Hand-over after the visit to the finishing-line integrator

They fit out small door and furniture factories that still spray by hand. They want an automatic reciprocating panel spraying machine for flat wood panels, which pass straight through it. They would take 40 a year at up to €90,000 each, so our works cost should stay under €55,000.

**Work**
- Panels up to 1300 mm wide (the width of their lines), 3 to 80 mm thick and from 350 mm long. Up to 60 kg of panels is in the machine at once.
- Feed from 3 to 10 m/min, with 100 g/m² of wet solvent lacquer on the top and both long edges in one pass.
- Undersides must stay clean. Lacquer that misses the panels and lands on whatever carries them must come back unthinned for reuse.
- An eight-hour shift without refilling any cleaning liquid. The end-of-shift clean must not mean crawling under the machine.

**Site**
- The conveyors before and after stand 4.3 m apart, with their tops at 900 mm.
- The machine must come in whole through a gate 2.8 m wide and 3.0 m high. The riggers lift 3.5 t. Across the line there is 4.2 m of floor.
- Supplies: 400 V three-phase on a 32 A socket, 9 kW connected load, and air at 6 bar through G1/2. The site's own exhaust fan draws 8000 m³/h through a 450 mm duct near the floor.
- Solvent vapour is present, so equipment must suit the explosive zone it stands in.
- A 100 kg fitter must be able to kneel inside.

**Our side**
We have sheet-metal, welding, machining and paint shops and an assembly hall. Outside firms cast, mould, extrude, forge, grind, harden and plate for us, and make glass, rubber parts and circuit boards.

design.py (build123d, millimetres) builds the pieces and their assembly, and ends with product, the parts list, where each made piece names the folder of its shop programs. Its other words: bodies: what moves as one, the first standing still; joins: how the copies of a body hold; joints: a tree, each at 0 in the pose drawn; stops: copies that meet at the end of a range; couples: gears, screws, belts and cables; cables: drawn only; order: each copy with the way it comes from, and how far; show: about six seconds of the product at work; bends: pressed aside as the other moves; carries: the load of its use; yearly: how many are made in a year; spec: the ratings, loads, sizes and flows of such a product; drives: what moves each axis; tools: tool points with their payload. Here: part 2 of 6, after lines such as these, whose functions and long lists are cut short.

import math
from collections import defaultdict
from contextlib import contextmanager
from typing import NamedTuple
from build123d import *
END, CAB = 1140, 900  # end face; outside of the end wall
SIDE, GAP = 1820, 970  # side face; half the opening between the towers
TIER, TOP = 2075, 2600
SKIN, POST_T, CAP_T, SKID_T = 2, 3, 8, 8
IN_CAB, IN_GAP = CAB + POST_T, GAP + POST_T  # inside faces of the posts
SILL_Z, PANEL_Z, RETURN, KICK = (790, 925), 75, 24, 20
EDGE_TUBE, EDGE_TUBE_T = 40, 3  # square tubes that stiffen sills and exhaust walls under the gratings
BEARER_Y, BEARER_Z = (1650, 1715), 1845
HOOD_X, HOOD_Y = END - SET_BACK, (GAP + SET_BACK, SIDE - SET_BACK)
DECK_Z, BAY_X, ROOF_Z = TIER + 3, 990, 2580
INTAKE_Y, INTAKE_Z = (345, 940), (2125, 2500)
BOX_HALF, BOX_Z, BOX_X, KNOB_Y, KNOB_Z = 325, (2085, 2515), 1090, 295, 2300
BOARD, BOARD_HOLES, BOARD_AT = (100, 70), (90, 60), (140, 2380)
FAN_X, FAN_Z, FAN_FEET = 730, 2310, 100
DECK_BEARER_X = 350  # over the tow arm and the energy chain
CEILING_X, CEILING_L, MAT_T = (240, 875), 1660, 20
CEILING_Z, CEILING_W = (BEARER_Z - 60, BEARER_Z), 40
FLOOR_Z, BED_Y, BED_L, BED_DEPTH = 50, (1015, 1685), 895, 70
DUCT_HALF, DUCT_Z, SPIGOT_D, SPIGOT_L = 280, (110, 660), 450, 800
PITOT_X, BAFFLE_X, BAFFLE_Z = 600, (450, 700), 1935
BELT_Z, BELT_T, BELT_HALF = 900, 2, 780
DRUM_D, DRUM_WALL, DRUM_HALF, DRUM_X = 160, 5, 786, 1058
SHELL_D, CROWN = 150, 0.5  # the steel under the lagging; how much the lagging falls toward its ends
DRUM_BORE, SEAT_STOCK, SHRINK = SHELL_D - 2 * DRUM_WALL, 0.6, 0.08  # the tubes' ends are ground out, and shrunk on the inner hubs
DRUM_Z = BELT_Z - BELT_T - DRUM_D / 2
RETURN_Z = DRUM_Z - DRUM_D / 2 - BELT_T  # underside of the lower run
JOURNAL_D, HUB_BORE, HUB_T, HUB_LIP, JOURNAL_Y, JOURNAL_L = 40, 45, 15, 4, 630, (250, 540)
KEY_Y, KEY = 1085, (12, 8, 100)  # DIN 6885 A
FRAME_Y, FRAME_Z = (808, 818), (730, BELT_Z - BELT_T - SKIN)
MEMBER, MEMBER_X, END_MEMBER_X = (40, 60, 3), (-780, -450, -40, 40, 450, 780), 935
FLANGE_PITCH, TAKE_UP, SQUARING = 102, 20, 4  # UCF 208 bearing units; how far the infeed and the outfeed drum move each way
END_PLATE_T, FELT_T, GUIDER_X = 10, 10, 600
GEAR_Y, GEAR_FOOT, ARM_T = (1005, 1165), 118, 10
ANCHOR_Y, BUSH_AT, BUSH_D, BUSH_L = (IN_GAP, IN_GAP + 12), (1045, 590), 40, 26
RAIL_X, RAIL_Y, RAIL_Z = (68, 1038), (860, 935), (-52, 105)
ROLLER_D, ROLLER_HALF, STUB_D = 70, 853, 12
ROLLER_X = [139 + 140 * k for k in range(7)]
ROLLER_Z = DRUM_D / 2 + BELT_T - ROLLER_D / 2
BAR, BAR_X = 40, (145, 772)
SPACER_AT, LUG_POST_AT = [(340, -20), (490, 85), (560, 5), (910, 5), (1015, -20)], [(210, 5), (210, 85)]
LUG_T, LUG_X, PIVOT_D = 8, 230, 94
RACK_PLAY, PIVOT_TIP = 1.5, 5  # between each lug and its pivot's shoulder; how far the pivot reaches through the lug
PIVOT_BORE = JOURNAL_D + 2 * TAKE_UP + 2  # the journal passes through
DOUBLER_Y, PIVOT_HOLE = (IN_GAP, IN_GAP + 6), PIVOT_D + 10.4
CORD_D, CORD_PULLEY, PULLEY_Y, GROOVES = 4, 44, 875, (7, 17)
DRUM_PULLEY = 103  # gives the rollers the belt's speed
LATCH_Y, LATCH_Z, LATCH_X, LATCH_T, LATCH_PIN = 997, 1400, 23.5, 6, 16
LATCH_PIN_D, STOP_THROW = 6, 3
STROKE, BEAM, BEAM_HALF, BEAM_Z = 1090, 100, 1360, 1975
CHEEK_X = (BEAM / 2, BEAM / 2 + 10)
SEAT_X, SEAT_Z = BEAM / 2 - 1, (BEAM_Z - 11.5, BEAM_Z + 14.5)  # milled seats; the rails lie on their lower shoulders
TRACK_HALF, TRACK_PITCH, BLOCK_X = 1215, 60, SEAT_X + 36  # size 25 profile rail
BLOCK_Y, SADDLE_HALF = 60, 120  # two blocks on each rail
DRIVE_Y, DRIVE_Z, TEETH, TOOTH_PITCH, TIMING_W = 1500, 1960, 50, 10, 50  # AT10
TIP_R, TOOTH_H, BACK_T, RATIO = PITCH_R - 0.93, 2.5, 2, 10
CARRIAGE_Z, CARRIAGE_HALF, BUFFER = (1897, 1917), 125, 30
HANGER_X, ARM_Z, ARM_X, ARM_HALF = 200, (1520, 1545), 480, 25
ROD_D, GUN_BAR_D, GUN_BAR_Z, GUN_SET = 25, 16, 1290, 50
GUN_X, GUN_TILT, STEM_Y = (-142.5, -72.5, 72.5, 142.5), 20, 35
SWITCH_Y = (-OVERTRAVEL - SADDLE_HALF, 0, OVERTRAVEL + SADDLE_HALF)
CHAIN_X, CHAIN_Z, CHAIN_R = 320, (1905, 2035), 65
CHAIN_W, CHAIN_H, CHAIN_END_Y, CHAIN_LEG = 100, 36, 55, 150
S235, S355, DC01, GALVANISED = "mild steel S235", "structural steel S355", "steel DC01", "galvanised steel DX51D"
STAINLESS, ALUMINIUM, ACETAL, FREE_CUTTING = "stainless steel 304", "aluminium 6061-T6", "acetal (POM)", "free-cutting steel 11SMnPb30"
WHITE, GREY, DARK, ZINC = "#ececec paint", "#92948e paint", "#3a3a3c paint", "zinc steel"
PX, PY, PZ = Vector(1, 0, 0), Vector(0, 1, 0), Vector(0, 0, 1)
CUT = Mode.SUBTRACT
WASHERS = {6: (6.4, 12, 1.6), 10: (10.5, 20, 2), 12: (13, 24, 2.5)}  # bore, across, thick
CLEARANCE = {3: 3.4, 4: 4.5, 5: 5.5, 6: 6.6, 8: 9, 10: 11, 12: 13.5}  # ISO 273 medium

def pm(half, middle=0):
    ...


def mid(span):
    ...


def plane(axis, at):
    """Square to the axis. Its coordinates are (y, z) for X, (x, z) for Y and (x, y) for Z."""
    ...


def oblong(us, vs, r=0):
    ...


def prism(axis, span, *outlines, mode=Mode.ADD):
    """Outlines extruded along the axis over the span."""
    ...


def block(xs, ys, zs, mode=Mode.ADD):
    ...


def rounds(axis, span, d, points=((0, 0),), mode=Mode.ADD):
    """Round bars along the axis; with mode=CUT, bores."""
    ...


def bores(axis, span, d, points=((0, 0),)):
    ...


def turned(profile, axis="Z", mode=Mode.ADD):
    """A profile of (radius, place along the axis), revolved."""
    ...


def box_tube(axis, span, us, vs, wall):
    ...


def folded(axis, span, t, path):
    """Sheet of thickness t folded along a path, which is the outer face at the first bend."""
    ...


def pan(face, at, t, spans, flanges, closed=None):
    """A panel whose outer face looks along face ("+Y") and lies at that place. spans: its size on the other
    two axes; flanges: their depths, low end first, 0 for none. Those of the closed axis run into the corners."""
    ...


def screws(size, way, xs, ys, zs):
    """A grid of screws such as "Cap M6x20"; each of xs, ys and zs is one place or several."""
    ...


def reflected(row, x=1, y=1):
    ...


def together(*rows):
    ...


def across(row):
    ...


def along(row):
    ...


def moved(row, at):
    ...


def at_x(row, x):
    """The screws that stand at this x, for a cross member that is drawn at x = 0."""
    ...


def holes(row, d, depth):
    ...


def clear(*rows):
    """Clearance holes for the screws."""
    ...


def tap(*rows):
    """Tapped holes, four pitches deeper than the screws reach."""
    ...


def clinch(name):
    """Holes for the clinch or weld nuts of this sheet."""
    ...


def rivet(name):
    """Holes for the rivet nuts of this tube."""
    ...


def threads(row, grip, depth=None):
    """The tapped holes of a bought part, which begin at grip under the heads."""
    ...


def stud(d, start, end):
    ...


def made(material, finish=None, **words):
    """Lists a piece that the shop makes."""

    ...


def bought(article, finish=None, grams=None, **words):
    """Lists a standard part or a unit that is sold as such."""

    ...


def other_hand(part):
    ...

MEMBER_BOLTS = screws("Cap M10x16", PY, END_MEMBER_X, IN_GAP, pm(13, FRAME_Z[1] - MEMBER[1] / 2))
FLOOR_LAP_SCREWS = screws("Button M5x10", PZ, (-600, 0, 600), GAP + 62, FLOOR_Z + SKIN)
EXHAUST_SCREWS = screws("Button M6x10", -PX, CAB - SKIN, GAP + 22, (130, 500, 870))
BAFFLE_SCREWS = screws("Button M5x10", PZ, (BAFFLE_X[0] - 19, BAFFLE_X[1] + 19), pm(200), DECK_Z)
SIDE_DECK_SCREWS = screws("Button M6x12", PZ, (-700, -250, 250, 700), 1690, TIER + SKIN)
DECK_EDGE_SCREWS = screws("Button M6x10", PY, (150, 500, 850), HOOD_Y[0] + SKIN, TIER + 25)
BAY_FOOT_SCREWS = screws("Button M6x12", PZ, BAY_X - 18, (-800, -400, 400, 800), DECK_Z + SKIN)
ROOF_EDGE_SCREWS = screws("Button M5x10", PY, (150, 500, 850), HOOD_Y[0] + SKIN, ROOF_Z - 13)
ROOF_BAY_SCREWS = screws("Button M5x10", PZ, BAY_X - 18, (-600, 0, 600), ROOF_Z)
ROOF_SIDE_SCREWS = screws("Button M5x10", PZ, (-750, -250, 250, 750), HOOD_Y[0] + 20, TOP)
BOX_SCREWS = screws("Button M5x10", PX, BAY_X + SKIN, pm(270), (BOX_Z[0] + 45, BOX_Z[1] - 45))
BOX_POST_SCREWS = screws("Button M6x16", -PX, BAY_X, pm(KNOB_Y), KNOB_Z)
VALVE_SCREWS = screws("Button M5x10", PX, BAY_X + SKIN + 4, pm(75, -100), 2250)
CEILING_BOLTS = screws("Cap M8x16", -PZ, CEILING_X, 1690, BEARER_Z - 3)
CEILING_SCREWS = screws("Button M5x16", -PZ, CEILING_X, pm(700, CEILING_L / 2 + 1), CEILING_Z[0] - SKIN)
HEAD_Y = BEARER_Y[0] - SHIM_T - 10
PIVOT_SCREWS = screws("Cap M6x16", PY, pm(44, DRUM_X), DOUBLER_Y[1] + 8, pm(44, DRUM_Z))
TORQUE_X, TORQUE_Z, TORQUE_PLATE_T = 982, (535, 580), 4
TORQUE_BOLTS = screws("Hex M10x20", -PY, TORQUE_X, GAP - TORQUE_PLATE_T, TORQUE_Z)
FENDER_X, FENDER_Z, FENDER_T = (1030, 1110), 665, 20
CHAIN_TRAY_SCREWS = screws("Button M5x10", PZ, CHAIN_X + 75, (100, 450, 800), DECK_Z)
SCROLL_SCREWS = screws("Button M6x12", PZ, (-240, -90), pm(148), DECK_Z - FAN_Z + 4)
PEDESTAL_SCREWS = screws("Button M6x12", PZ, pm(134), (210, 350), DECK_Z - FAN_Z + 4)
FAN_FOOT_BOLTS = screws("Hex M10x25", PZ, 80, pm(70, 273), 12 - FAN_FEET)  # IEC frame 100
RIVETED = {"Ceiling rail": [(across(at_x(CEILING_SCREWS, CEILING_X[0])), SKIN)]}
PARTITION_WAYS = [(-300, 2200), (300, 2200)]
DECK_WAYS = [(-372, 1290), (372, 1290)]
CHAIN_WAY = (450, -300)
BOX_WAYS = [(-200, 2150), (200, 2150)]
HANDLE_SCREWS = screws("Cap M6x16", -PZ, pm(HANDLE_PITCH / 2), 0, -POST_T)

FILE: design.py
@bought("inductive safety switch, two channels, range 10 mm on any metal, 24 V, Ex mb IIC T5 for zone 1", "#7d7f82 plastic", 90)
def make_safety_switch():
    with BuildPart() as piece:
        prism("Z", (0, 25), oblong(pm(24), pm(16), 3))
        bores("Z", (0, 25), CLEARANCE[5], [(x, 0) for x in pm(12)])
    return piece.part


@bought("selector switch in a box, two positions, 24 V, with gland, Ex db eb IIC T6 for zone 1", "#55575a plastic", 110)
def make_lift_switch():  # lowers the wash rollers before the trolley is drawn out
    with BuildPart() as piece:
        prism("Z", (0, 25), oblong(pm(24), pm(16), 3))
        rounds("Y", (16, 30), 16, [(0, 13)])
        rounds("Z", (-10, 0), 10)
        bores("Z", (0, 25), CLEARANCE[5], [(x, 0) for x in pm(16)])
    return piece.part


# ---------------------------------------------------------------- upper tier
@made(DC01, WHITE)
def make_top_corner():
    with BuildPart() as piece:
        pan("+X", HOOD_X, SKIN, {"Y": HOOD_Y, "Z": (TIER, TOP - SKIN)}, {"Y": (HOOD_X - CAB,) * 2, "Z": (35, 35)}, closed="Y")
        clinch("Top corner")
    return piece.part


@bought("pin half of a weld-on lift-off hinge 10 x 50", WHITE, 25, material=S235)
def make_hinge_pin():  # takes the user's intake filter frame
    with BuildPart() as piece:
        prism("Z", pm(25), [(-5, 0), (-5, -10, 5), (5, -10, 5), (5, 0)])
        rounds("Z", (25, 43), 6, [(0, -5)])
    return piece.part


@made(DC01, "#e6e6ee paint")
def make_top_side():
    with BuildPart() as piece:
        pan("+Y", HOOD_Y[1], SKIN, {"X": pm(CAB), "Z": (TIER + 1, TOP - SKIN)}, {"X": (16, 16), "Z": (16, 20)})
    return piece.part


@made(S235, WHITE)
def make_hood_cleat():
    with BuildPart() as piece:
        block((CAB, CAB + 4), (HOOD_Y[1] - SKIN - 14, HOOD_Y[1] - SKIN), (TIER + 20, TOP - 110))
    return piece.part


@made(DC01, WHITE)
def make_side_roof():
    with BuildPart() as piece:
        prism("Z", (TOP - SKIN, TOP), oblong(pm(HOOD_X), HOOD_Y, 2 * SKIN))
        clear(ROOF_SIDE_SCREWS)
    return piece.part


@made(DC01, WHITE)
def make_side_deck():
    with BuildPart() as piece:
        y = HOOD_Y[0]
        folded("X", pm(CAB - 1), SKIN, [(BEARER_Y[1], TIER), (y, TIER), (y, TOP - SKIN), (y + 35, TOP - SKIN)])
        bores("Y", (y, y + SKIN), 70, PARTITION_WAYS)
        bores("Z", (TIER, TIER + SKIN), 70, DECK_WAYS)
        clear(SIDE_DECK_SCREWS, along(DECK_EDGE_SCREWS), along(ROOF_EDGE_SCREWS))
        clinch("Side deck")
    return piece.part


@made(S235, WHITE)
def make_fan_deck():
    with BuildPart() as piece:
        zs = (TIER, DECK_Z)
        pan("-Z", TIER, 3, {"X": (0.5, BAY_X), "Y": pm(HOOD_Y[0])}, {"X": (40, 0), "Y": (40, 40)})
        prism("Z", zs, oblong((FAN_X - 262, FAN_X - 68), pm(127), 5), mode=CUT)
        bores("Z", zs, 70, [CHAIN_WAY])
        clear(BAY_FOOT_SCREWS, CHAIN_TRAY_SCREWS, BAFFLE_SCREWS)
        clinch("Fan deck")
    return piece.part


@made(S235, WHITE)
def make_deck_bearer():  # stitch-welded on the deck, which would sag under its fan toward the carriage
    with BuildPart() as piece:
        box_tube("Y", pm(GAP - 5), pm(MEMBER[0] / 2, DECK_BEARER_X), (DECK_Z, DECK_Z + MEMBER[1]), MEMBER[2])
    return piece.part


@made(DC01, WHITE)
def make_bay_wall():
    with BuildPart() as piece:
        xs = (BAY_X - SKIN, BAY_X)
        folded("Y", pm(GAP - 1), SKIN, [(BAY_X - 35, DECK_Z), (BAY_X, DECK_Z), (BAY_X, ROOF_Z - SKIN), (BAY_X - 35, ROOF_Z - SKIN)])
        prism("X", xs, oblong(INTAKE_Y, INTAKE_Z, 5), oblong((-INTAKE_Y[1], -INTAKE_Y[0]), INTAKE_Z, 5), mode=CUT)
        bores("X", xs, 40, BOX_WAYS)
        bores("X", xs, 14, [(y, KNOB_Z) for y in pm(KNOB_Y)])
        clear(BAY_FOOT_SCREWS)
        holes(VALVE_SCREWS, 12, VALVE_SCREWS.length)  # room for the box's nuts
        clinch("Bay wall")
    return piece.part


@made("rubber NBR", "black rubber")
def make_intake_gasket():
    with BuildPart() as piece:
        xs = (BAY_X, BAY_X + 3)
        prism("X", xs, oblong((INTAKE_Y[0] - 12, INTAKE_Y[1] + 12), (INTAKE_Z[0] - 12, INTAKE_Z[1] + 12), 5))
        prism("X", xs, oblong(INTAKE_Y, INTAKE_Z, 5), mode=CUT)
    return piece.part


@made(DC01, WHITE)
def make_bay_roof():
    with BuildPart() as piece:
        pan("+Z", ROOF_Z, SKIN, {"X": (0.5, HOOD_X - 10), "Y": pm(HOOD_Y[0])}, {"X": (22, 22), "Y": (22, 22)})
        clear(ROOF_BAY_SCREWS)
        clinch("Bay roof")
    return piece.part


BOARD_SPOTS = [(BOARD_AT[0] + u, BOARD_AT[1] + v) for u in pm(BOARD_HOLES[0] / 2) for v in pm(BOARD_HOLES[1] / 2)]


@made(DC01, WHITE)
def make_valve_box():
    with BuildPart() as piece:
        xs, depth = (BAY_X, BAY_X + SKIN), (BOX_X - BAY_X - 4,) * 2
        pan("-X", BAY_X, SKIN, {"Y": pm(BOX_HALF - 3), "Z": (BOX_Z[0] + 3, BOX_Z[1] - 3)}, {"Y": depth, "Z": depth}, closed="Y")
        bores("X", xs, 40, BOX_WAYS)
        bores("X", xs, 4.2, BOARD_SPOTS)
        clear(BOX_SCREWS, BOX_POST_SCREWS)
        clinch("Valve box")
    return piece.part


@made(DC01, WHITE)
def make_box_lid():
    with BuildPart() as piece:
        pan("+X", BOX_X, SKIN, {"Y": pm(BOX_HALF), "Z": BOX_Z}, {"Y": (16, 16), "Z": (16, 16)})
        bores("X", (BOX_X - SKIN, BOX_X), CLEARANCE[6], [(y, KNOB_Z) for y in pm(KNOB_Y)])
    return piece.part


def spacer(length):
    """A length of 16 bar along z, tapped M6 from both ends."""
    with BuildPart() as piece:
        rounds("Z", (0, length), 16)
        for span in ((0, 20), (length - 20, length)):
            bores("Z", span, 6)
    return piece.part


@made(ALUMINIUM)
def make_box_post():
    return spacer(BOX_X - BAY_X - 2 * SKIN)


@bought("wing knob M6 x 14", "black plastic", 14, threads=stud(6, (0, 0, 0), (0, 0, -14)))
def make_lid_knob():
    with BuildPart() as piece:
        turned([(0, -14), (3, -14), (3, 0), (10, 0), (10, 8), (5, 12), (0, 12)])
        prism("Y", pm(3), [(-4, 8), (4, 8), (18, 20, 3), (18, 32, 5), (-18, 32, 5), (-18, 20, 3)])
    return piece.part


@bought("valve island, four 3/2 solenoid valves 24 V 2 W", "#4d5b6b plastic", 650)
def make_valve_island():
    with BuildPart() as piece:
        x, (y, z) = BAY_X + SKIN, (-100, 2250)
        block((x, x + 4), pm(85, y), pm(25, z))
        block((x, x + 25), pm(60, y), pm(35, z))
        prism("X", (x + 25, x + 65), *[oblong(pm(11, y + 28 * k - 42), (z - 30, z + 60), 3) for k in range(4)])
        clear(VALVE_SCREWS)
    return piece.part


@made("FR4", "green plastic")
def make_valve_board():
    with BuildPart() as piece:
        block(pm(BOARD[0] / 2), pm(BOARD[1] / 2), (0, 1.6))
        bores("Z", (0, 1.6), 3.2, [(u, v) for u in pm(BOARD_HOLES[0] / 2) for v in pm(BOARD_HOLES[1] / 2)])
    return piece.part


@bought("STANDOFF M3x10")
def make_board_standoff():
    with BuildPart() as piece:
        turned([(1.5, 0), (2.1, 0), (2.1, 10), (1.5, 10)])
    return piece.part


# ---------------------------------------------------------------- intake fans, about their axes
FAN = "centrifugal fan 330 mm, 3500 m3/h, with inlet guard and motor IEC 100, 400 V 2.2 kW"


def finned_motor(axis, span, d, fins, centre=(0, 0)):
    """A ribbed stator frame."""
    rounds(axis, span, d - 24, [centre])
    on = plane(axis, mid(span)).location * Pos(*centre)
    with Locations(*[on * Rot(0, 0, 360 * (k + 0.5) / fins) * Pos(d / 2 - 8, 0, 0) for k in range(fins)]):
        Box(16, 3, abs(span[1] - span[0]) - 16)


@bought(FAN, "#a5a8aa paint", 19000)
def make_fan_motor():
    with BuildPart() as piece:
        finned_motor("Y", (165, 360), 196, 28)
        turned([(0, 130), (60, 130), (60, 142), (90, 152, 6), (90, 168), (0, 168)], "Y")  # end shield
        turned([(0, 356), (98, 356), (98, 455, 32), (0, 455)], "Y")  # cowl
        grille = [(16 * i + 8 * (j % 2), 14 * j) for i in range(-4, 5) for j in range(-4, 5)]
        bores("Y", (445, 455), 11, [p for p in grille if 20 < math.hypot(*p) < 60])
        prism("Z", (80, 140), oblong(pm(50), (185, 285), 10))  # terminal box
        prism("Z", (140, 150), oblong(pm(53), (182, 288), 12))
        rounds("Y", (285, 305), 24, [(20, 118)])
        for side in (-1, 1):
            prism("Y", pm(88, 273), [(side * x, z) for x, z in ((98, -FAN_FEET), (98, 12 - FAN_FEET), (64, 12 - FAN_FEET), (60, -55), (48, -60), (48, -FAN_FEET))])
        bores("Y", (130, 340), 29)
        holes(along(FAN_FOOT_BOLTS), 12, 12)
        prism("Z", (12 - FAN_FEET, 50 - FAN_FEET), *[oblong(pm(18, p.X * 1.075), pm(12, p.Y)) for p, _ in along(FAN_FOOT_BOLTS).spots], mode=CUT)  # room for the bolts
    return piece.part


def volute(inset, foot):
    return [(-265 + inset, foot), (-265 + inset, 240 - inset, 250 - inset), (215 - inset, 240 - inset, 225 - inset), (215 - inset, inset - 190, 195 - inset), (-65 - inset, inset - 190), (-65 - inset, foot)]


@bought(FAN, "#1c2340 paint", 13000)
def make_fan_scroll():
    with BuildPart() as piece:
        foot = DECK_Z - FAN_Z
        prism("Y", pm(130), volute(0, foot))
        block((-285, -45), pm(162), (foot, foot + 4))
        prism("Y", pm(127), volute(3, foot), mode=CUT)
        prism("Y", (-130, -127), *[oblong(pm(math.sqrt(145**2 - z**2)), pm(5, z)) for z in range(-130, 131, 13)], mode=CUT)  # inlet guard
        bores("Y", (127, 130), 40)
        clear(SCROLL_SCREWS)
    return piece.part


@bought(FAN, ZINC, 9000)
def make_fan_wheel():
    with BuildPart() as piece:
        rounds("Y", (80, 338), 28)
        rounds("Y", (85, 120), 60)
        rounds("Y", (112, 115), 330)
        turned([(140, -118), (165, -118), (165, -115), (140, -115)], "Y")
        with Locations(*[Rot(0, 20 * k, 0) * Pos(146, -1.5, 0) * Rot(0, 35, 0) for k in range(18)]):
            Box(36, 229, 2)
    return piece.part


@made(S235, "#b9bcbd paint")
def make_fan_pedestal():
    with BuildPart() as piece:
        foot = DECK_Z - FAN_Z
        folded("Y", (175, 385), 4, [(-152, foot), (-104, foot), (-104, -FAN_FEET - 4), (104, -FAN_FEET - 4), (104, foot), (152, foot)])
        clear(PEDESTAL_SCREWS)
        clinch("Fan pedestal")
    return piece.part


@made(GALVANISED)
def make_fan_baffle():  # takes the fan's jet and turns it along the plenum, both ways
    with BuildPart() as piece:
        near, far = BAFFLE_X
        folded("Y", pm(250), SKIN, [(near - 32, TIER), (near, TIER), (near, BAFFLE_Z), (far, BAFFLE_Z), (far, TIER), (far + 32, TIER)])
        clinch("Fan baffle")
    return piece.part


# ---------------------------------------------------------------- filter ceiling and exhaust
@made(S235, WHITE)
def make_ceiling_rail():
    with BuildPart() as piece:
        bolts = across(at_x(CEILING_BOLTS, CEILING_X[0]))
        box_tube("Y", pm(BEARER_Y[1] - 5), pm(CEILING_W / 2), CEILING_Z, 3)
        clear(bolts)
        holes(moved(bolts, Pos(0, 0, CEILING_Z[0] - BEARER_Z + 3)), 16, 3)  # for the heads and the key
        rivet("Ceiling rail")
    return piece.part


@made("rubber EPDM", "black rubber")
def make_ceiling_seal():  # lies on the outer rail and follows end wall, posts and tower wall
    with BuildPart() as piece:
        steps = [(CAB - SKIN, 0, GAP + 36), (CAB, GAP + 36, GAP + 60), (IN_CAB, GAP + 60, 1640), (CAB, 1640, BEARER_Y[0])]
        back = CEILING_X[1] - 12
        prism("Z", (BEARER_Z, BEARER_Z + 3), [(back, 0), *[(x, y) for x, *ys in steps for y in ys], (back, BEARER_Y[0])])
    return piece.part


@made(GALVANISED)
def make_ceiling_panel():  # comes down with its mat, which opens the way to servo, belt and grease nipples
    with BuildPart() as piece:
        near, far = CEILING_X[0] + CEILING_W / 2 + 3, CEILING_X[1] - CEILING_W / 2 - 3
        low, top = CEILING_Z[0] - SKIN, BEARER_Z - MAT_T - SKIN
        folded("Y", (1, 1 + CEILING_L), SKIN, [(near - 38, low), (near, low), (near, top), (far, top), (far, low), (far + 38, low)])
        bores("Z", (top, top + SKIN), 90, [(mid(CEILING_X) + 110 * (i - 2), 1 + CEILING_L / 2 + 112 * (j - 6.5)) for i in range(5) for j in range(14)])
        clear(CEILING_SCREWS)
    return piece.part


@bought("ceiling filter mat M5, 1662 x 595 x 20", "white felt", 600, material="felt")
def make_ceiling_mat():
    with BuildPart() as piece:
        block((CEILING_X[0] + CEILING_W / 2, CEILING_X[1] - CEILING_W / 2), (0, CEILING_L + 2), (BEARER_Z - MAT_T, BEARER_Z))
    return piece.part


@bought("strip brush, 40 mm nylon bristles on a flat adhesive back, 3296 long", "black plastic", 400, material="PA6", flexible=True)
def make_slot_brush():  # closes the arm's slot; the bristles are drawn as a leaf that the hanger has parted
    with BuildPart() as piece:
        zs = (BEARER_Z, BEARER_Z + 1.5)
        block((HANGER_X - 19, CEILING_X[0] + 15), pm(BEARER_Y[0] - 2), zs)
        block(pm(19, HANGER_X), pm(ARM_HALF + 1), zs, CUT)
    return piece.part


@made(GALVANISED)
def make_exhaust_wall():
    with BuildPart() as piece:
        pan("-Y", GAP, SKIN, {"X": pm(CAB), "Z": (FLOOR_Z - SKIN, SILL_Z[1])}, {"X": (36, 36), "Z": (80, BED_Y[0] - GAP - 3)})
        prism("Y", (GAP, GAP + SKIN), oblong(pm(DUCT_HALF - 10), (DUCT_Z[0] + 10, DUCT_Z[1] - 10), 10), mode=CUT)
        clear(along(EXHAUST_SCREWS))
        clinch("Exhaust wall")
    return piece.part


@made(S235, ZINC)
def make_wall_tube():  # welded under the wall's upper edge, it spreads a fitter's weight along the wall
    with BuildPart() as piece:
        face, top = GAP + SKIN, SILL_Z[1] - SKIN
        box_tube("X", pm(CAB - 5), (face, face + EDGE_TUBE), (top - EDGE_TUBE, top), EDGE_TUBE_T)
    return piece.part


@made(GALVANISED)
def make_exhaust_floor():
    with BuildPart() as piece:
        pan("-Z", FLOOR_Z, SKIN, {"X": pm(CAB), "Y": (GAP + 42, SIDE - RETURN - 2)}, {"X": (50, 50), "Y": (0, 50)})
        clear(FLOOR_LAP_SCREWS)
        clinch("Exhaust floor")
    return piece.part


def duct_shell():
    folded("Y", pm(GAP), SKIN, [(0, DUCT_Z[0]), (DUCT_HALF, DUCT_Z[0]), (DUCT_HALF, DUCT_Z[1]), (0, DUCT_Z[1])])


@made(GALVANISED)
def make_duct_half():  # its slots draw 700 m3/h from the trolley's bay, at the floor and at the bath, 600 changes of air an hour
    with BuildPart() as piece:
        duct_shell()
        slots = [oblong(pm(60, 250 * k), pm(6, z), 6) for k in range(-3, 4) for z in (DUCT_Z[0] + 30, DUCT_Z[1] - 40)]
        prism("X", (DUCT_HALF - SKIN, DUCT_HALF), *slots, mode=CUT)
    return piece.part


@made(GALVANISED)
def make_duct_outlet():
    with BuildPart() as piece:
        duct_shell()
        bores("X", (DUCT_HALF - SKIN, DUCT_HALF), SPIGOT_D - 10, [(0, mid(DUCT_Z))])
    return piece.part


@bought("flow measuring duct DN 450 x 800, EN 1506, with averaging pitot tubes and two nipples", GALVANISED, 9600, material=GALVANISED)
def make_exhaust_spigot():  # gives 90 Pa between its nipples at 7000 m3/h, and less as the filters clog
    with BuildPart() as piece:
        r = SPIGOT_D / 2
        turned(oblong((r - 1, r), (0, SPIGOT_L)), "X")
        tubes = [(x, 0) for x in pm(8, PITOT_X)]  # total and static pressure
        rounds("Y", (-r - 20, r - 0.5), 8, tubes)
        bores("Y", (-r - 20, r - 5), 5, tubes)
        for (x, _), way in zip(tubes, (-1, 1)):
            bores("X", sorted((x, x + way * 5)), 2, [(y, 0) for y in (-190, -110, 110, 190)])
    return piece.part


@made(GALVANISED)
def make_cable_cover():  # over the leads that cross the floor
    with BuildPart() as piece:
        near, far, top = CAB - 260, CAB - 55, FLOOR_Z + 25
        folded("Y", pm(GAP), SKIN, [(near, 5), (near, top), (far, top), (far, 5)])
    return piece.part


@made(GALVANISED)
def make_filter_basket():
    with BuildPart() as piece:
        (near, far), top, low = BED_Y, SILL_Z[1] + SKIN, SILL_Z[1] + SKIN - BED_DEPTH
        folded("X", pm(BED_L / 2), SKIN, [(near - 28, top), (near + SKIN, top), (near + SKIN, low), (far - SKIN, low), (far - SKIN, top), (far + 28, top)])
        prism("Z", (low - SKIN, low), *[oblong(pm(60, 140 * (i - 2.5)), pm(85, mid(BED_Y) + 200 * j), 8) for i in range(6) for j in (-1, 0, 1)], mode=CUT)
    return piece.part


@bought("paint stop filter pad 897 x 666 x 60", "#b9d2b0 felt", 900, material="felt")
def make_exhaust_mat():
    with BuildPart() as piece:
        low = SILL_Z[1] + SKIN - BED_DEPTH
        prism("X", pm(BED_L / 2 + 1), oblong((BED_Y[0] + SKIN, BED_Y[1] - SKIN), (low, low + 60), SKIN))
    return piece.part


@bought("galvanised bar grating 895 x 726, bearing bars 25 x 2 at 34", GALVANISED, 9500, material=GALVANISED)
def make_grating():  # bears a fitter who kneels on it to reach guns and ceiling
    with BuildPart() as piece:
        low, (near, far), bars, ties = SILL_Z[1] + SKIN, (BED_Y[0] - 28, BED_Y[1] + 28), 27, 8
        prism("Z", (low, low + 25), *[oblong(pm(1, (BED_L - 2) * (k / (bars - 1) - 0.5)), (near, far)) for k in range(bars)])
        for k in range(ties):
            block(pm(BED_L / 2), pm(1, near + 1 + (far - near - 2) * k / (ties - 1)), (low + 15 * (0 < k < ties - 1), low + 25))
    return piece.part


# ---------------------------------------------------------------- belt conveyor
DRUM_AT = Pos(DRUM_X, 0, DRUM_Z)
FLANGE_BOLTS = screws("Hex M12x40", PY, pm(FLANGE_PITCH / 2), FRAME_Y[1] + 15 + WASHERS[12][2], pm(FLANGE_PITCH / 2))
TAKE_UP_SCREW = screws("Hex M12x80", -PX, DRUM_X - 145, FRAME_Y[1] + 12, DRUM_Z - 10)
BED_SCREWS = screws("Button M6x16", PZ, MEMBER_X[3:], pm(BELT_HALF + 14), FRAME_Z[1] + SKIN)
GEAR_FOOT_BOLTS = screws("Hex M10x25", -PZ, (-100, 30), mid(GEAR_Y), -GEAR_FOOT - ARM_T)
TETHER_SCREWS = screws("Cap M5x16", PZ, (-60, -40), mid(GEAR_Y), 5 - GEAR_FOOT)
RUN_Z = RETURN_Z + BELT_T / 2  # middle of the lower run
GUIDER_BOLTS = screws("Cap M8x25", PY, pm(30, GUIDER_X), FRAME_Y[1], RUN_Z + 44)
GUIDER_Y, GUIDER_HALF, NIP_D, NIP_L, NIP_SKEW = BELT_HALF + 8, 60, 40, 110, 10
NIP_AT = [Pos(GUIDER_X, GUIDER_Y, z) * Rot(0, 0, NIP_SKEW) for z in pm((NIP_D + BELT_T) / 2, RUN_Z)]
BUSH_BOLT = screws("Hex M12x40", -PY, BUSH_AT[0], -ANCHOR_Y[1] - BUSH_L - WASHERS[12][2], BUSH_AT[1])
INSERT_SET = screws("Set M8x8", PZ, 0, FRAME_Y[1] + 44, JOURNAL_D / 2 + 8)
HOLLOW_SHAFT_SET = screws("Set M6x10", PX, JOURNAL_D / 2 + 10, GEAR_Y[1] + 7, 0)
ENCODER_SET = screws("Set M6x8", PX, JOURNAL_D / 2 + 8, mid(GEAR_Y) + 29, 0)
PULLEY_SET = screws("Set M6x12", PZ, 0, PULLEY_Y + 26, JOURNAL_D / 2 + 12)
RIVETED["Bed member"] = [(at_x(BED_SCREWS, MEMBER_X[3]), SKIN)]


@made(S235, DARK)
def make_conveyor_side():
    with BuildPart() as piece:
        (low, high), outfeed, infeed = FRAME_Z, 8 - END, END + 6
        prism("Y", FRAME_Y, [(outfeed, low, 18), (infeed, low, 28), (infeed, high, 28), (outfeed, high, 18)])
        for side, travel in ((-1, SQUARING), (1, TAKE_UP)):
            x = side * DRUM_X
            root, mouth = x - side * (26 + travel), side * infeed
            prism("Y", FRAME_Y, [(mouth, DRUM_Z - 24), (root, DRUM_Z - 24, 24), (root, DRUM_Z + 24, 24), (mouth, DRUM_Z + 24)], mode=CUT)
            prism("Y", FRAME_Y, *[oblong(pm(7 + travel, u), pm(7, v), 7) for u in pm(FLANGE_PITCH / 2, x) for v in pm(FLANGE_PITCH / 2, DRUM_Z)], mode=CUT)
            block(pm(MEMBER[0] / 2 + 0.2, side * END_MEMBER_X), FRAME_Y, (FRAME_Z[1] - MEMBER[1], FRAME_Z[1]), CUT)
        clear(GUIDER_BOLTS)
    return piece.part


def member(half):
    with BuildPart() as piece:
        box_tube("Y", pm(half), pm(MEMBER[0] / 2), (FRAME_Z[1] - MEMBER[1], FRAME_Z[1]), MEMBER[2])
    return piece.part


@made(S235, DARK)
def make_bed_member():
    with BuildPart() as piece:
        add(member(FRAME_Y[0]))
        rivet("Bed member")
    return piece.part


@made(STAINLESS)
def make_backing_bar():  # holds the lower run against a wash roller or the wiper
    return member(FRAME_Y[0])


@bought("wool felt strip 1560 x 40 x 10", "white felt", 200, material="felt")
def make_backing_felt():  # evens out the bar's sag of 1.2
    with BuildPart() as piece:
        block(pm(MEMBER[0] / 2), pm(BELT_HALF), (RETURN_Z + BELT_T, RETURN_Z + BELT_T + FELT_T))
    return piece.part


GUIDER = "pneumatic belt edge guider with feeler and two skewed nip rollers"
GUIDER_HOLES = together(GUIDER_BOLTS, moved(GUIDER_BOLTS, Pos(0, 0, -88)))  # for either hand


@bought(GUIDER, "aluminium", 2700, threads=threads(GUIDER_HOLES, 10))
def make_belt_guider():  # its rollers draw the belt outward until the edge meets the feeler, which eases the nip
    with BuildPart() as piece:
        prism("Y", (GUIDER_Y, FRAME_Y[0]), oblong(pm(50, GUIDER_X), pm(GUIDER_HALF, RUN_Z), 8))
        block(pm(6, GUIDER_X - 40), (BELT_HALF + 1, GUIDER_Y), pm(15, RUN_Z))  # feeler
        for at in NIP_AT:
            with Locations(at):
                for span, d in (((-NIP_L - 10, 3), 16), ((-5, 3), 24), ((-NIP_L - 10, -NIP_L - 5), 24)):
                    rounds("Y", span, d)
        tap(GUIDER_HOLES)
    return piece.part


@bought(GUIDER, "black rubber", 400, material="PA6")
def make_guider_roller():
    with BuildPart() as piece:
        turned(oblong((8.05, NIP_D / 2), (-NIP_L - 4.95, -5.05)), "Y")
    return piece.part


@made(S235, DARK)
def make_end_member():
    return member(GAP - END_PLATE_T)

@made(S235, DARK)
def make_member_end():
    with BuildPart() as piece:
        prism("Y", (GAP - END_PLATE_T, GAP), oblong(pm(MEMBER[0] / 2, END_MEMBER_X), (FRAME_Z[1] - MEMBER[1], FRAME_Z[1]), 4))
        tap(MEMBER_BOLTS)
    return piece.part


@made(S235, DARK)
def make_take_up_lug():
    with BuildPart() as piece:
        block((DRUM_X - 105, DRUM_X - 90), (FRAME_Y[1], FRAME_Y[1] + 30), pm(20, DRUM_Z - 10))
        tap(TAKE_UP_SCREW)
    return piece.part


@made(STAINLESS)
def make_slider_bed():
    with BuildPart() as piece:
        block((0.5, CAB - 5), pm(GAP - 3), (FRAME_Z[1], FRAME_Z[1] + SKIN))
        clear(BED_SCREWS)
    return piece.part


@made(S235, ZINC)
def make_nut_bar():
    with BuildPart() as piece:
        prism("Y", (FRAME_Y[0] - 12, FRAME_Y[0]), oblong(pm(FLANGE_PITCH / 2 + 18), pm(18, FLANGE_PITCH / 2), 5))
        tap(FLANGE_BOLTS)
    return piece.part


def roll_tube(d, bore, half, seat_from):
    """A tube whose ends are ground out as seats for its hubs."""
    with BuildPart() as piece:
        turned(oblong((bore / 2, d / 2), pm(half)), "Y")
        for span in ((-half, -seat_from), (seat_from, half)):
            bores("Y", span, bore + SEAT_STOCK)
    return piece.part


@made(S355, "steel")
def make_drum_tube():
    return roll_tube(SHELL_D, DRUM_BORE, DRUM_HALF, JOURNAL_Y)


@bought("drum lagging 160 x 150 x 1572, conductive, 70 Shore A, bonded on and ground crowned on the journals", "#77797a rubber", 4600, material="rubber NBR")
def make_drum_lagging():  # passes 5 kN to the belt; washing and panels ask 1
    with BuildPart() as piece:
        bore, r = SHELL_D / 2 + 0.02, DRUM_D / 2
        turned([(bore, -DRUM_HALF), (r - CROWN, -DRUM_HALF), (r, -DRUM_HALF / 2), (r, DRUM_HALF / 2), (r - CROWN, DRUM_HALF), (bore, DRUM_HALF)], "Y")
    return piece.part


def hub(seat_d, tube_bore, flange_d=0):
    """A disc on a journal: tight in the tube's seat, or easy in it with a flange that butts against the tube's end."""
    with BuildPart() as piece:
        bore, rim = seat_d / 2 + 0.05, (tube_bore + SEAT_STOCK + (-0.1 if flange_d else SHRINK)) / 2
        top = flange_d / 2 or rim
        step = [(rim, HUB_T - HUB_LIP), (top, HUB_T - HUB_LIP)] * bool(flange_d)
        turned([(bore, 0.5), (bore + 0.5, 0), (rim - 1, 0), (rim, 1), *step, (top, HUB_T - 1), (top - 1, HUB_T), (bore + 0.5, HUB_T), (bore, HUB_T - 0.5)], "Y")
    return piece.part


@made(S355, "steel")
def make_drum_hub():
    return hub(HUB_BORE, DRUM_BORE)


@made(S355, "steel")
def make_drum_end():
    return hub(HUB_BORE, DRUM_BORE, SHELL_D - 2)


def journal_profile(length):
    seat, r, shoulder = HUB_BORE / 2, JOURNAL_D / 2, 175
    return [(0, 0), (seat - 1, 0), (seat, 1), (seat, shoulder), (r, shoulder + 2.5), (r, length - 1), (r - 1, length), (0, length)]


@made(S355, "steel")
def make_short_journal():
    with BuildPart() as piece:
        turned(journal_profile(JOURNAL_L[0]), "Y")
    return piece.part


@made(S355, "steel")
def make_long_journal():
    with BuildPart() as piece:
        turned(journal_profile(JOURNAL_L[1]), "Y")
        prism("Z", (JOURNAL_D / 2 - 5, JOURNAL_D), oblong(pm(KEY[0] / 2), pm(KEY[2] / 2, KEY_Y - JOURNAL_Y), KEY[0] / 2), mode=CUT)
    return piece.part


@bought("parallel key DIN 6885 A 12 x 8 x 100", "steel", 73)
def make_drum_key():
    with BuildPart() as piece:
        prism("Z", (JOURNAL_D / 2 - 5, JOURNAL_D / 2 - 5 + KEY[1]), oblong(pm(KEY[0] / 2), pm(KEY[2] / 2, KEY_Y), KEY[0] / 2))
    return piece.part


@bought("flange bearing unit UCF 208, sealed", "#26282a paint", 1300)
def make_flange_housing():
    with BuildPart() as piece:
        y = FRAME_Y[1]
        prism("Y", (y, y + 15), oblong(pm(65), pm(65), 14))
        turned([(0, y), (52, y), (52, y + 30), (46, y + 36), (0, y + 36)], "Y")
        turned([(0, y), (27, y), (27, y + 14), (33, y + 14), (33, y + 28), (27, y + 28), (27, y + 36), (0, y + 36)], "Y", CUT)
        holes(FLANGE_BOLTS, 16, FLANGE_BOLTS.length)
    return piece.part


@bought("flange bearing unit UCF 208, sealed", "steel", 600, threads=threads(INSERT_SET, 1.5, 6.5))
def make_flange_insert():
    with BuildPart() as piece:
        y, r = FRAME_Y[1], JOURNAL_D / 2
        turned([(r, y + 2), (26.5, y + 2), (26.5, y + 14.05), (32.95, y + 14.05), (32.95, y + 27.95), (26.5, y + 27.95), (26.5, y + 51), (r, y + 51)], "Y")
        tap(INSERT_SET)
    return piece.part


def loop(axis, span, centres, inner, outer):
    """A band round two like wheels."""
    (u0, v), (u1, _) = centres
    prism(axis, span, oblong((u0 - outer, u1 + outer), pm(outer, v), outer))
    prism(axis, span, oblong((u0 - inner, u1 + inner), pm(inner, v), inner), mode=CUT)


@bought("conveyor belt, antistatic solvent-proof polyurethane on fabric, 1560 x 2, spliced endless to 4722", "#e2dec6 plastic", 17000, material="TPU")
def make_conveyor_belt():  # as it runs, stretched 0.4 % to 5 kN a run
    with BuildPart() as piece:
        loop("Y", pm(BELT_HALF), [(x, DRUM_Z) for x in pm(DRUM_X)], DRUM_D / 2, DRUM_D / 2 + BELT_T)
    return piece.part


BELT_DRIVE = "bevel geared motor 400 V 1.5 kW, 60:1, hollow shaft 40, zone 2"


@bought(BELT_DRIVE, "#39597d paint", 43000, threads=threads(GEAR_FOOT_BOLTS, ARM_T))
def make_belt_gearmotor():
    with BuildPart() as piece:
        centre = (-43, mid(GEAR_Y))
        prism("Y", GEAR_Y, [(-135, -GEAR_FOOT), (70, -GEAR_FOOT), (70, 70, 40), (35, 140), (-135, 140)])
        rounds("Z", (140, 165), 160, [centre])
        finned_motor("Z", (165, 370), 176, 24, centre)
        rounds("Z", (370, 450), 176, [centre])
        block(pm(45, centre[0]), (centre[1] - 130, centre[1] - 70), (200, 300))
        bores("Y", GEAR_Y, 60.1)
        bores("Y", pm(30, mid(GEAR_Y)), 110.1)
        tap(GEAR_FOOT_BOLTS)
    return piece.part


@bought(BELT_DRIVE, "steel", 4000, threads=threads(HOLLOW_SHAFT_SET, 0, 10))
def make_belt_gear_output():
    with BuildPart() as piece:
        span = (GEAR_Y[0], GEAR_Y[1] + 14)
        rounds("Y", span, 60)
        rounds("Y", pm(29.95, mid(GEAR_Y)), 110)
        bores("Y", span, JOURNAL_D)
        block(pm(KEY[0] / 2), span, (0, JOURNAL_D / 2 + 3.3), CUT)
        tap(HOLLOW_SHAFT_SET)
    return piece.part


def drum_bracket(y, foot):
    """An angle under the gearmotor or encoder, with its leg this far out."""
    folded("X", (-130, 45), ARM_T, [(-y, foot), (-y, -GEAR_FOOT), (-mid(GEAR_Y) - 25, -GEAR_FOOT)])


@made(S235, GREY)
def make_torque_arm():  # the gearmotor rides on its journal; the bush takes 2.5 kN at the rated torque
    with BuildPart() as piece:
        y, eye = ANCHOR_Y[1] + (BUSH_L - ARM_T) / 2, (BUSH_AT[0] - DRUM_X, BUSH_AT[1] - DRUM_Z)
        drum_bracket(y, eye[1] - BUSH_D)
        bores("Y", (-y - ARM_T, -y), BUSH_D, [eye])
        clear(reflected(GEAR_FOOT_BOLTS, y=-1))
    return piece.part


@made(S235, GREY)
def make_torque_anchor():
    with BuildPart() as piece:
        prism("Y", (-ANCHOR_Y[1], -ANCHOR_Y[0]), oblong((TORQUE_X - 20, 1075), (TORQUE_Z[0] - 20, 620), 6))
        tap(reflected(TORQUE_BOLTS, y=-1), BUSH_BOLT)
    return piece.part


@made(S235, WHITE)
def make_torque_plate():  # spreads the bolts' load on the post
    with BuildPart() as piece:
        prism("Y", (-GAP, TORQUE_PLATE_T - GAP), oblong(pm(15, TORQUE_X), pm(50, mid(TORQUE_Z)), 3))
        clear(reflected(TORQUE_BOLTS, y=-1))
    return piece.part


TORQUE_BUSH = "torque arm bush 12 x 40 x 26, rubber bonded on a steel sleeve"


@bought(TORQUE_BUSH, "black rubber", 25, material="rubber NBR")
def make_torque_bush():
    with BuildPart() as piece:
        turned(oblong((11, BUSH_D / 2 + 0.2), (2, BUSH_L - 2)), "Y")
    return piece.part


@bought(TORQUE_BUSH, "steel", 55)
def make_torque_sleeve():
    with BuildPart() as piece:
        turned(oblong((6.1, 11), (0, BUSH_L)), "Y")
    return piece.part


@made(S235, GREY)
def make_encoder_bracket():
    with BuildPart() as piece:
        drum_bracket(IN_GAP, TORQUE_Z[0] - 20 - DRUM_Z)
        tap(moved(reflected(TORQUE_BOLTS, y=-1), DRUM_AT.inverse()), reflected(TETHER_SCREWS, y=-1))
        bores("Y", (-IN_GAP - ARM_T, -IN_GAP), 14, [(FENDER_X[0] - DRUM_X, FENDER_Z - DRUM_Z)])  # room for a nut
    return piece.part


ENCODER = "hollow-shaft encoder 40 mm with slotted tether, 1024 pulses, 24 V, Ex ec IIC T4 for zone 2"


@bought(ENCODER, "black plastic", 700)
def make_encoder():
    with BuildPart() as piece:
        span = pm(22, mid(GEAR_Y))
        rounds("Y", span, 100)
        block(pm(10), pm(8, mid(span)), (-GEAR_FOOT, -40))
        block((-90, 0), pm(8, mid(span)), (-GEAR_FOOT, 5 - GEAR_FOOT))
        bores("Y", span, 54.1)
        bores("Y", pm(5, mid(span)), 80.1)
        prism("Z", (-GEAR_FOOT, 5 - GEAR_FOOT), oblong(pm(13 + TAKE_UP, -50), pm(2.75, mid(span)), 2.75), mode=CUT)  # follows the take-up
    return piece.part


@bought(ENCODER, "steel", 300, threads=threads(ENCODER_SET, 1, 7))
def make_encoder_hub():
    with BuildPart() as piece:
        y = mid(GEAR_Y)
        rounds("Y", (y - 22, y + 36), 54)
        rounds("Y", pm(4.95, y), 80)
        bores("Y", (y - 22, y + 36), JOURNAL_D)
        block(pm(KEY[0] / 2), (y - 22, y + 36), (0, JOURNAL_D / 2 + 3.3), CUT)
        tap(ENCODER_SET)
    return piece.part


# ---------------------------------------------------------------- roller racks
BAR_Z = (RAIL_Z[0], RAIL_Z[0] + BAR)
WEB_Y = RAIL_Y[0] + POST_T
BAR_BOLTS = screws("Cap M10x16", PY, BAR_X, WEB_Y, mid(BAR_Z))
SPACER_SCREWS = together(*[screws("Button M6x16", -PY, x, RAIL_Y[0], z) for x, z in SPACER_AT + LUG_POST_AT])
LUG_SCREWS = together(*[screws("Button M6x20", PY, x, RAIL_Y[1] + LUG_T, z) for x, z in LUG_POST_AT])
GUARD_SCREWS = together(*[screws("Button M6x16", PY, x, RAIL_Y[1] + SKIN, z) for x, z in SPACER_AT])
RACK_HANDLE_AT = Pos(940, mid(RAIL_Y), RAIL_Z[0]) * Rot(180, 0, 0)
ROLLER_SET = screws("Set M5x8", PZ, 0, PULLEY_Y + 29, STUB_D / 2 + 8)
RACE_Y, RACE_SEAT = RAIL_Y[0] - 1.5, 23.99  # light press fit
LATCH_AT = Pos(END, LATCH_Y, LATCH_Z)


@made(S235, WHITE)
def make_rack_rail():
    with BuildPart() as piece:
        (near, far), (low, high) = RAIL_Y, RAIL_Z
        folded("X", RAIL_X, POST_T, [(far, low), (near, low), (near, high), (far, high)])
        bores("Y", (near, WEB_Y), RACE_SEAT, [(x, ROLLER_Z) for x in ROLLER_X])
        prism("Y", (near, WEB_Y), oblong((890, 980), pm(4.5, -25), 4.5), mode=CUT)
        bores("Z", (low, low + POST_T), 8, [(x, near + 16) for x in (490, 850)])  # drains
        clear(BAR_BOLTS, SPACER_SCREWS, moved(HANDLE_SCREWS, RACK_HANDLE_AT))
    return piece.part


@made(S235, WHITE)
def make_rack_rail_left():
    return other_hand(make_rack_rail())


@made(S235, WHITE)
def make_rail_cap():
    with BuildPart() as piece:
        prism("X", (RAIL_X[1], RAIL_X[1] + 2), oblong(RAIL_Y, RAIL_Z, 6))
    return piece.part


@made(S235, "#8a8d8e paint")
def make_rack_lug():  # lowered, its heel bears under the end member with up to 4.2 kN
    with BuildPart() as piece:
        ys, (low, high), heel = (RAIL_Y[1], RAIL_Y[1] + LUG_T), RAIL_Z, FRAME_Z[1] - MEMBER[1] - DRUM_Z
        prism("Y", ys, [(-122, heel, 4), (-122, -12, 10), (-30, low - 10, 40), (30, low - 10), (RAIL_X[0], low), (LUG_X, low), (LUG_X, high), (RAIL_X[0], high), (30, 64), (-35, 64, 20), (-70, heel, 10)])
        bores("Y", ys, PIVOT_D + 0.3)
        bores("Y", ys, CORD_PULLEY + 12, [(ROLLER_X[0], ROLLER_Z)])  # the first pulley goes through
        clear(LUG_SCREWS)
    return piece.part


@made(DC01, WHITE)
def make_rail_guard():
    with BuildPart() as piece:
        prism("Y", (RAIL_Y[1], RAIL_Y[1] + SKIN), oblong((LUG_X + 8, RAIL_X[1]), RAIL_Z, 2))
        clear(GUARD_SCREWS)
    return piece.part


@made(ALUMINIUM)
def make_guard_post():
    return spacer(RAIL_Y[1] - WEB_Y)


@made(S235, WHITE)
def make_rack_bar():
    with BuildPart() as piece:
        box_tube("Y", pm(RAIL_Y[0] - END_PLATE_T), pm(BAR / 2), BAR_Z, 2)
    return piece.part


@made(S235, WHITE)
def make_bar_end():
    with BuildPart() as piece:
        prism("Y", (RAIL_Y[0] - END_PLATE_T, RAIL_Y[0]), oblong(pm(BAR / 2), BAR_Z, 3))
        bores("Y", (RAIL_Y[0] - END_PLATE_T, RAIL_Y[0]), BAR_BOLTS.d, [(0, mid(BAR_Z))])
    return piece.part


@made(S235, "#6f6f70 paint")
def make_roller_tube():  # cold-drawn, EN 10305
    with BuildPart() as piece:
        turned(oblong((ROLLER_D / 2 - 2, ROLLER_D / 2), pm(ROLLER_HALF)), "Y")
    return piece.part


def roller_end_profile(d, shoulder, tip):
    """A disc with its stub. Stubs and shoulders are ground in line once both discs are welded into the tube."""
    rim, r = ROLLER_D / 2 - 2.2, d / 2
    return [(0, 0), (rim - 0.5, 0), (rim, 0.5), (rim, 6), (7.5, 6), (7.5, shoulder), (r, shoulder), (r, tip - 0.5), (r - 0.5, tip), (0, tip)]


STUB_SHOULDER, END_FLOAT = RACE_Y - ROLLER_HALF + 6, 2
DRIVEN_END, IDLE_END = roller_end_profile(STUB_D, STUB_SHOULDER, 65), roller_end_profile(STUB_D - 0.04, STUB_SHOULDER - END_FLOAT, 21)


@made(S235, "steel")
def make_roller_end():  # locates the roller and carries its pulley
    with BuildPart() as piece:
        turned(DRIVEN_END, "Y")
    return piece.part


@made(S235, "steel")
def make_roller_idle_end():  # floats in its bearing
    with BuildPart() as piece:
        turned(IDLE_END, "Y")
    return piece.part


@bought("flanged ball bearing F6901-2RS, 12 x 24 x 6", "steel", 8)
def make_roller_race():
    with BuildPart() as piece:
        turned([(8, 0), (13.25, 0), (13.25, 1.5), (12, 1.5), (12, 6), (8, 6)], "Y")
    return piece.part


@bought("flanged ball bearing F6901-2RS, 12 x 24 x 6", "steel", 4)
def make_roller_cone():
    with BuildPart() as piece:
        turned(oblong((STUB_D / 2, 7.95), (0, 6)), "Y")
    return piece.part


def cord_pulley(pitch_d, bore, grooves, hub_d):
    """Round grooves for the belts, and a hub for the set screw."""
    r = CORD_D / 2
    root, rim = pm(r, pitch_d / 2)
    cuts = [p for y in grooves for p in ((rim, y - r), (root, y - r, r), (root, y + r, r), (rim, y + r))]
    width = grooves[-1] + grooves[0]
    return [(bore / 2, 0), (rim, 0), *cuts, (rim, width), (hub_d / 2, width), (hub_d / 2, 34), (bore / 2, 34)]


@made(ALUMINIUM)
def make_roller_pulley():
    with BuildPart() as piece:
        turned(cord_pulley(CORD_PULLEY, STUB_D, GROOVES, 28), "Y")
        holes(moved(ROLLER_SET, Pos(0, -PULLEY_Y, 0)), 5, 10)
    return piece.part


@made(ALUMINIUM, "#2c2c2e paint")
def make_drum_pulley():
    with BuildPart() as piece:
        turned(cord_pulley(DRUM_PULLEY, JOURNAL_D, GROOVES[:1], 64), "Y")
        holes(moved(PULLEY_SET, Pos(0, -PULLEY_Y, 0)), 6, 16)
    return piece.part


def round_belt(a, b, centres):
    """Round belt over wheels of pitch radius a and b, which stand that far apart along x."""
    lean = math.asin((a - b) / centres)
    s, c = math.sin(lean), math.cos(lean)
    with BuildPart() as piece:
        with BuildLine(Plane.XZ) as path:
            Line((a * s, a * c), (centres + b * s, b * c))
            ThreePointArc((centres + b * s, b * c), (centres + b, 0), (centres + b * s, -b * c))
            Line((centres + b * s, -b * c), (a * s, -a * c))
            ThreePointArc((a * s, -a * c), (-a, 0), (a * s, a * c))
        with BuildSketch(Plane((a * s, 0, a * c), z_dir=(c, 0, -s))):
            Circle(CORD_D / 2 - 0.02)
        sweep(path=path.line)
    return piece.part


@bought("round polyurethane belt 4 x 385, stretched 8 % when fitted", "#2f9e55 plastic", 10, material="TPU")
def make_roller_belt():
    return round_belt(CORD_PULLEY / 2, CORD_PULLEY / 2, ROLLER_X[1] - ROLLER_X[0])


@bought("round polyurethane belt 4 x 490, stretched 8 % when fitted", "#2f9e55 plastic", 13, material="TPU")
def make_rack_drive_belt():
    return round_belt(DRUM_PULLEY / 2, CORD_PULLEY / 2, math.hypot(ROLLER_X[0], ROLLER_Z))


@made("steel C45", "blackened steel")
def make_rack_pivot():
    with BuildPart() as piece:
        r, bore, tip, shoulder, seat = PIVOT_D / 2, PIVOT_BORE / 2, RAIL_Y[1] - PIVOT_TIP, RAIL_Y[1] + LUG_T + RACK_PLAY, DOUBLER_Y[1]
        turned([(bore, tip), (r - 1, tip), (r, tip + 1), (r, shoulder), (r + 5, shoulder), (r + 5, seat), (r + 25, seat), (r + 25, seat + 8), (bore, seat + 8)], "Y")
        clear(moved(PIVOT_SCREWS, DRUM_AT.inverse()))
    return piece.part


@bought("ribbed plug for an 82 mm bore", "black plastic", 20, material="HDPE")
def make_pivot_plug():  # shuts the tower where no journal passes
    with BuildPart() as piece:
        r = PIVOT_BORE / 2 + 0.02
        turned([(0, 3), (r + 4, 3, 2), (r + 4, 0), (r, 0), (r, -12), (r - 1, -14), (r - 2.5, -14), (r - 2.5, 0), (0, 0)], "Y")
    return piece.part


@made(ACETAL, "black plastic")
def make_rack_stop():  # an eccentric, set 6 behind the latched rack
    with BuildPart() as piece:
        rounds("Y", (0, 55), 30)
        bores("Y", (0, 55), CLEARANCE[6], [(0, STOP_THROW)])
    return piece.part


@made(FREE_CUTTING, ZINC)
def make_latch_post():
    with BuildPart() as piece:
        top = LATCH_X + LATCH_T + 0.6
        turned([(4.2, 0), (22, 0), (22, LATCH_X), (5.95, LATCH_X), (5.95, top), (4.2, top)], "X")
        bores("X", (LATCH_X - 10, LATCH_X), LATCH_PIN_D, [(0, LATCH_PIN)])
    return piece.part


@made(STAINLESS)
def make_latch():  # opens upward, so that its weight keeps it shut
    with BuildPart() as piece:
        xs = (LATCH_X, LATCH_X + LATCH_T)
        prism("X", xs, oblong((-85, 25), pm(25), 8))
        bores("X", xs, 12.2)
        with BuildSketch(plane("X", LATCH_X)):
            SlotArc(Edge.make_circle(LATCH_PIN, start_angle=90.5, end_angle=179.5), LATCH_PIN_D + 0.3)
        extrude(amount=LATCH_T, mode=CUT)
    return piece.part


@bought("ISO2338 6x16")
def make_latch_pin():
    with BuildPart() as piece:
        rounds("Z", (0, 16), LATCH_PIN_D)
    return piece.part


@bought("DIN137 M12")
def make_wave_washer():
    with BuildPart() as piece:
        turned(oblong((6.5, 12), (0, 0.5)))
    return piece.part


@bought("washer DIN 9021 M8", ZINC, 6)
def make_wide_washer():
    with BuildPart() as piece:
        turned(oblong((4.2, 12), (0, 2)))
    return piece.part


# ---------------------------------------------------------------- reciprocator
BEAM_ZS = pm(BEAM / 2, BEAM_Z)
TRACK_SCREWS = screws("Cap M6x25", PX, SEAT_X + 13, [TRACK_PITCH * k for k in range(-20, 21)], BEAM_Z)
CHEEK_BOLTS = screws("Cap M10x20", PX, CHEEK_X[1], (TRACK_HALF + 30, BEAM_HALF - 25), pm(24, BEAM_Z))
STOP_Y = STROKE + CARRIAGE_HALF + BUFFER
END_STOP_BOLTS = screws("Cap M8x40", -PZ, pm(36), STOP_Y + 15, BEAM_ZS[0] - 30)
SENSOR_SCREWS = screws("Cap M5x20", PZ, 36, [y for middle in SWITCH_Y for y in pm(8, middle)], BEAM_ZS[1] + 12)
TROUGH_Z, TROUGH_HALF = BEARER_Z, HANGER_X - 20
TROUGH_SCREWS = screws("Button M6x16", -PZ, pm(mid(CHEEK_X)), pm(20, DRIVE_Y), TROUGH_Z - SKIN)
STRAP_SCREWS = screws("Button M5x8", PZ, (-140, 0, 140), 25, TROUGH_Z)
DRIVE_AT = Pos(0, DRIVE_Y, DRIVE_Z)
REDUCER_BOLTS = screws("Cap M8x20", -PX, -CHEEK_X[1] - 10, pm(46), pm(46))
SERVO_X = -CHEEK_X[1] - 130
SERVO_BOLTS = screws("Cap M8x25", -PX, SERVO_X - 12, pm(51.3), pm(51.3))  # 130 flange, pitch circle 145
HUB_SET = screws("Set M8x10", PZ, SERVO_X + 34, 0, 21)
SHAFT_END_BOLT = screws("Cap M10x25", PX, 34, 0, 0)
TENSION_X, TENSION_Y = CHEEK_X[1] + 13, 52
TENSION_SCREWS = screws("Cap M8x80", PY, pm(TENSION_X), TENSION_Y + 15, 0)
BLOCK_BOLTS = screws("Cap M8x30", PX, BLOCK_X + 20, pm(22.5), pm(28.5, BEAM_Z))
SADDLE_HOLES = together(*[moved(BLOCK_BOLTS, Pos(0, y, 0)) for y in pm(BLOCK_Y)])
SADDLE_BOLTS = screws("Cap M8x40", -PZ, BLOCK_X + 10, (15 - SADDLE_HALF, 0, SADDLE_HALF - 15), CARRIAGE_Z[0])
LOWER_RUN = DRIVE_Z - TIP_R  # root of the teeth on the lower run
CLAMP_BOLTS = screws("Cap M6x40", -PZ, pm(36), (-60, 0, 60), LOWER_RUN - BACK_T - 10)
HANGER_BOLTS = screws("Cap M8x40", PZ, HANGER_X, pm(14), CARRIAGE_Z[1])
ARM_BOLTS = screws("Cap M8x45", -PZ, HANGER_X, pm(14), ARM_Z[0])
DOWEL, DOWELS = (5, 16), [(x, 0) for x in pm(8, HANGER_X)]  # clock the hanger on the carriage, and the arm on the hanger
DOWEL_SEAT, DOWEL_SLOT = 5.03, (7, 9)  # both are pressed into the hanger; the outer one slips into a reamed hole, the inner one into a slot so long and deep
ARM_CLAMP_BOLT = screws("Cap M8x45", PY, ARM_X + 25, ARM_HALF, mid(ARM_Z))
TOW_SCREWS = screws("Cap M6x16", PZ, (135, 165), CHAIN_END_Y, CARRIAGE_Z[1] + 3)
TOW_X, TOW_Z, TOW_BOND_Z = 190, CHAIN_Z[1] + 20, 1985
CHAIN_END_AT = Pos(CHAIN_X, CHAIN_END_Y, CHAIN_Z[0] - CHAIN_H / 2), Pos(CHAIN_X, CHAIN_END_Y, TOW_Z) * Rot(0, 180, 0)  # on tray and tow arm
CHAIN_END_SCREWS = [screws("Button M5x10", -PZ, pm(30), 0, -t) for t in (SKIN, 3)]
COLLAR_SET = screws("Set M8x8", PX, ROD_D / 2 + 8, 0, 8)
BAR_SET = screws("Set M8x12", -PZ, 0, 0, GUN_BAR_Z - GUN_BAR_D / 2 - 12)
GUN_BAR_HALF = GUN_X[-1] + 10.2
GUN_BAR_SCREW = screws("Cap M8x16", PX, GUN_BAR_HALF + 2, 0, 0)
SWIVEL_BOLT = screws("Cap M6x30", PZ, 0, -18, 15)
STEM_SET = screws("Set M6x12", PY, 0, STEM_Y + 18, 0)


@made("aluminium 6063-T6", "aluminium")
def make_beam():
    with BuildPart() as piece:
        prism("Y", pm(BEAM_HALF), oblong(pm(BEAM / 2), BEAM_ZS, 3))
        prism("Y", pm(BEAM_HALF), oblong(pm(BEAM / 2 - 10), pm(BEAM / 2 - 10, BEAM_Z)), mode=CUT)
        for xs in ((-BEAM / 2, -SEAT_X), (SEAT_X, BEAM / 2)):
            block(xs, pm(BEAM_HALF), SEAT_Z, CUT)
        tap(along(TRACK_SCREWS), along(across(CHEEK_BOLTS)))
        holes(across(END_STOP_BOLTS), 8, 42)
        holes(SENSOR_SCREWS, 5, 24)
    return piece.part


def track_section(play):
    """The waisted section of a size 25 rail, 23 wide and 22 high."""
    side = [(0, 11.5), (6, 11.5), (9, 8.5), (13, 8.5), (16, 11.5), (20, 11.5), (22 + play, 9.5)]
    upper = [(SEAT_X + x, BEAM_Z + z + play) for x, z in side]
    return upper + [(x, 2 * BEAM_Z - z) for x, z in upper[::-1]]


GUIDE = "profile rail guide size 25, 2430 long, with two long flange blocks"


@bought(GUIDE, "steel", 7800)
def make_guide_rail():
    with BuildPart() as piece:
        prism("Y", pm(TRACK_HALF), track_section(0))
        clear(TRACK_SCREWS)
        holes(moved(TRACK_SCREWS, Pos(9, 0, 0)), 11, 9)
    return piece.part


@bought(GUIDE, "steel", 800, threads=threads(BLOCK_BOLTS, 20, 14))
def make_guide_block():
    with BuildPart() as piece:
        base = SEAT_X + 5.5
        block((base, BLOCK_X - 1), pm(54), pm(24, BEAM_Z))
        prism("Y", pm(39), [(x, BEAM_Z + z) for x, z in ((BLOCK_X, 35), (BLOCK_X - 14, 35), (base + 6, 24), (base + 6, -24), (BLOCK_X - 14, -35), (BLOCK_X, -35))])
        rounds("Y", (54, 62), 6, [(BLOCK_X - 18, BEAM_Z - 19)])  # grease nipple
        rounds("Y", (62, 66), 7, [(BLOCK_X - 18, BEAM_Z - 19)])
        prism("Y", pm(54), track_section(0.04), mode=CUT)
        tap(BLOCK_BOLTS)
    return piece.part


def cheek():
    (low, high), tip = BEAM_ZS, TRACK_HALF + 5
    prism("X", CHEEK_X, [(tip, low, 10), (BEAM_HALF + 20, low), (DRIVE_Y - 45, TROUGH_Z), (DRIVE_Y + 45, TROUGH_Z), (DRIVE_Y + 110, 1885), (HEAD_Y, 1885), (HEAD_Y, 2045), (BEAM_HALF + 40, 2045), (BEAM_HALF + 10, high), (tip, high, 10)])
    clear(CHEEK_BOLTS)
    tap(TROUGH_SCREWS)


@made(S235, WHITE)
def make_drive_cheek():
    with BuildPart() as piece:
        cheek()
        bores("X", CHEEK_X, 90.3, [(DRIVE_Y, DRIVE_Z)])
        tap(reflected(moved(REDUCER_BOLTS, DRIVE_AT), x=-1))
    return piece.part


@made(S235, WHITE)
def make_idler_cheek():
    with BuildPart() as piece:
        cheek()
        low, high = pm(12.6, DRIVE_Z)  # the axle drops in and is drawn along the slot
        prism("X", CHEEK_X, [(DRIVE_Y - 59, 2045), (DRIVE_Y - 59, low, 12), (DRIVE_Y + 27, low, 12.6), (DRIVE_Y + 27, high, 12.6), (DRIVE_Y - 31, high, 4), (DRIVE_Y - 31, 2045)], mode=CUT)
    return piece.part
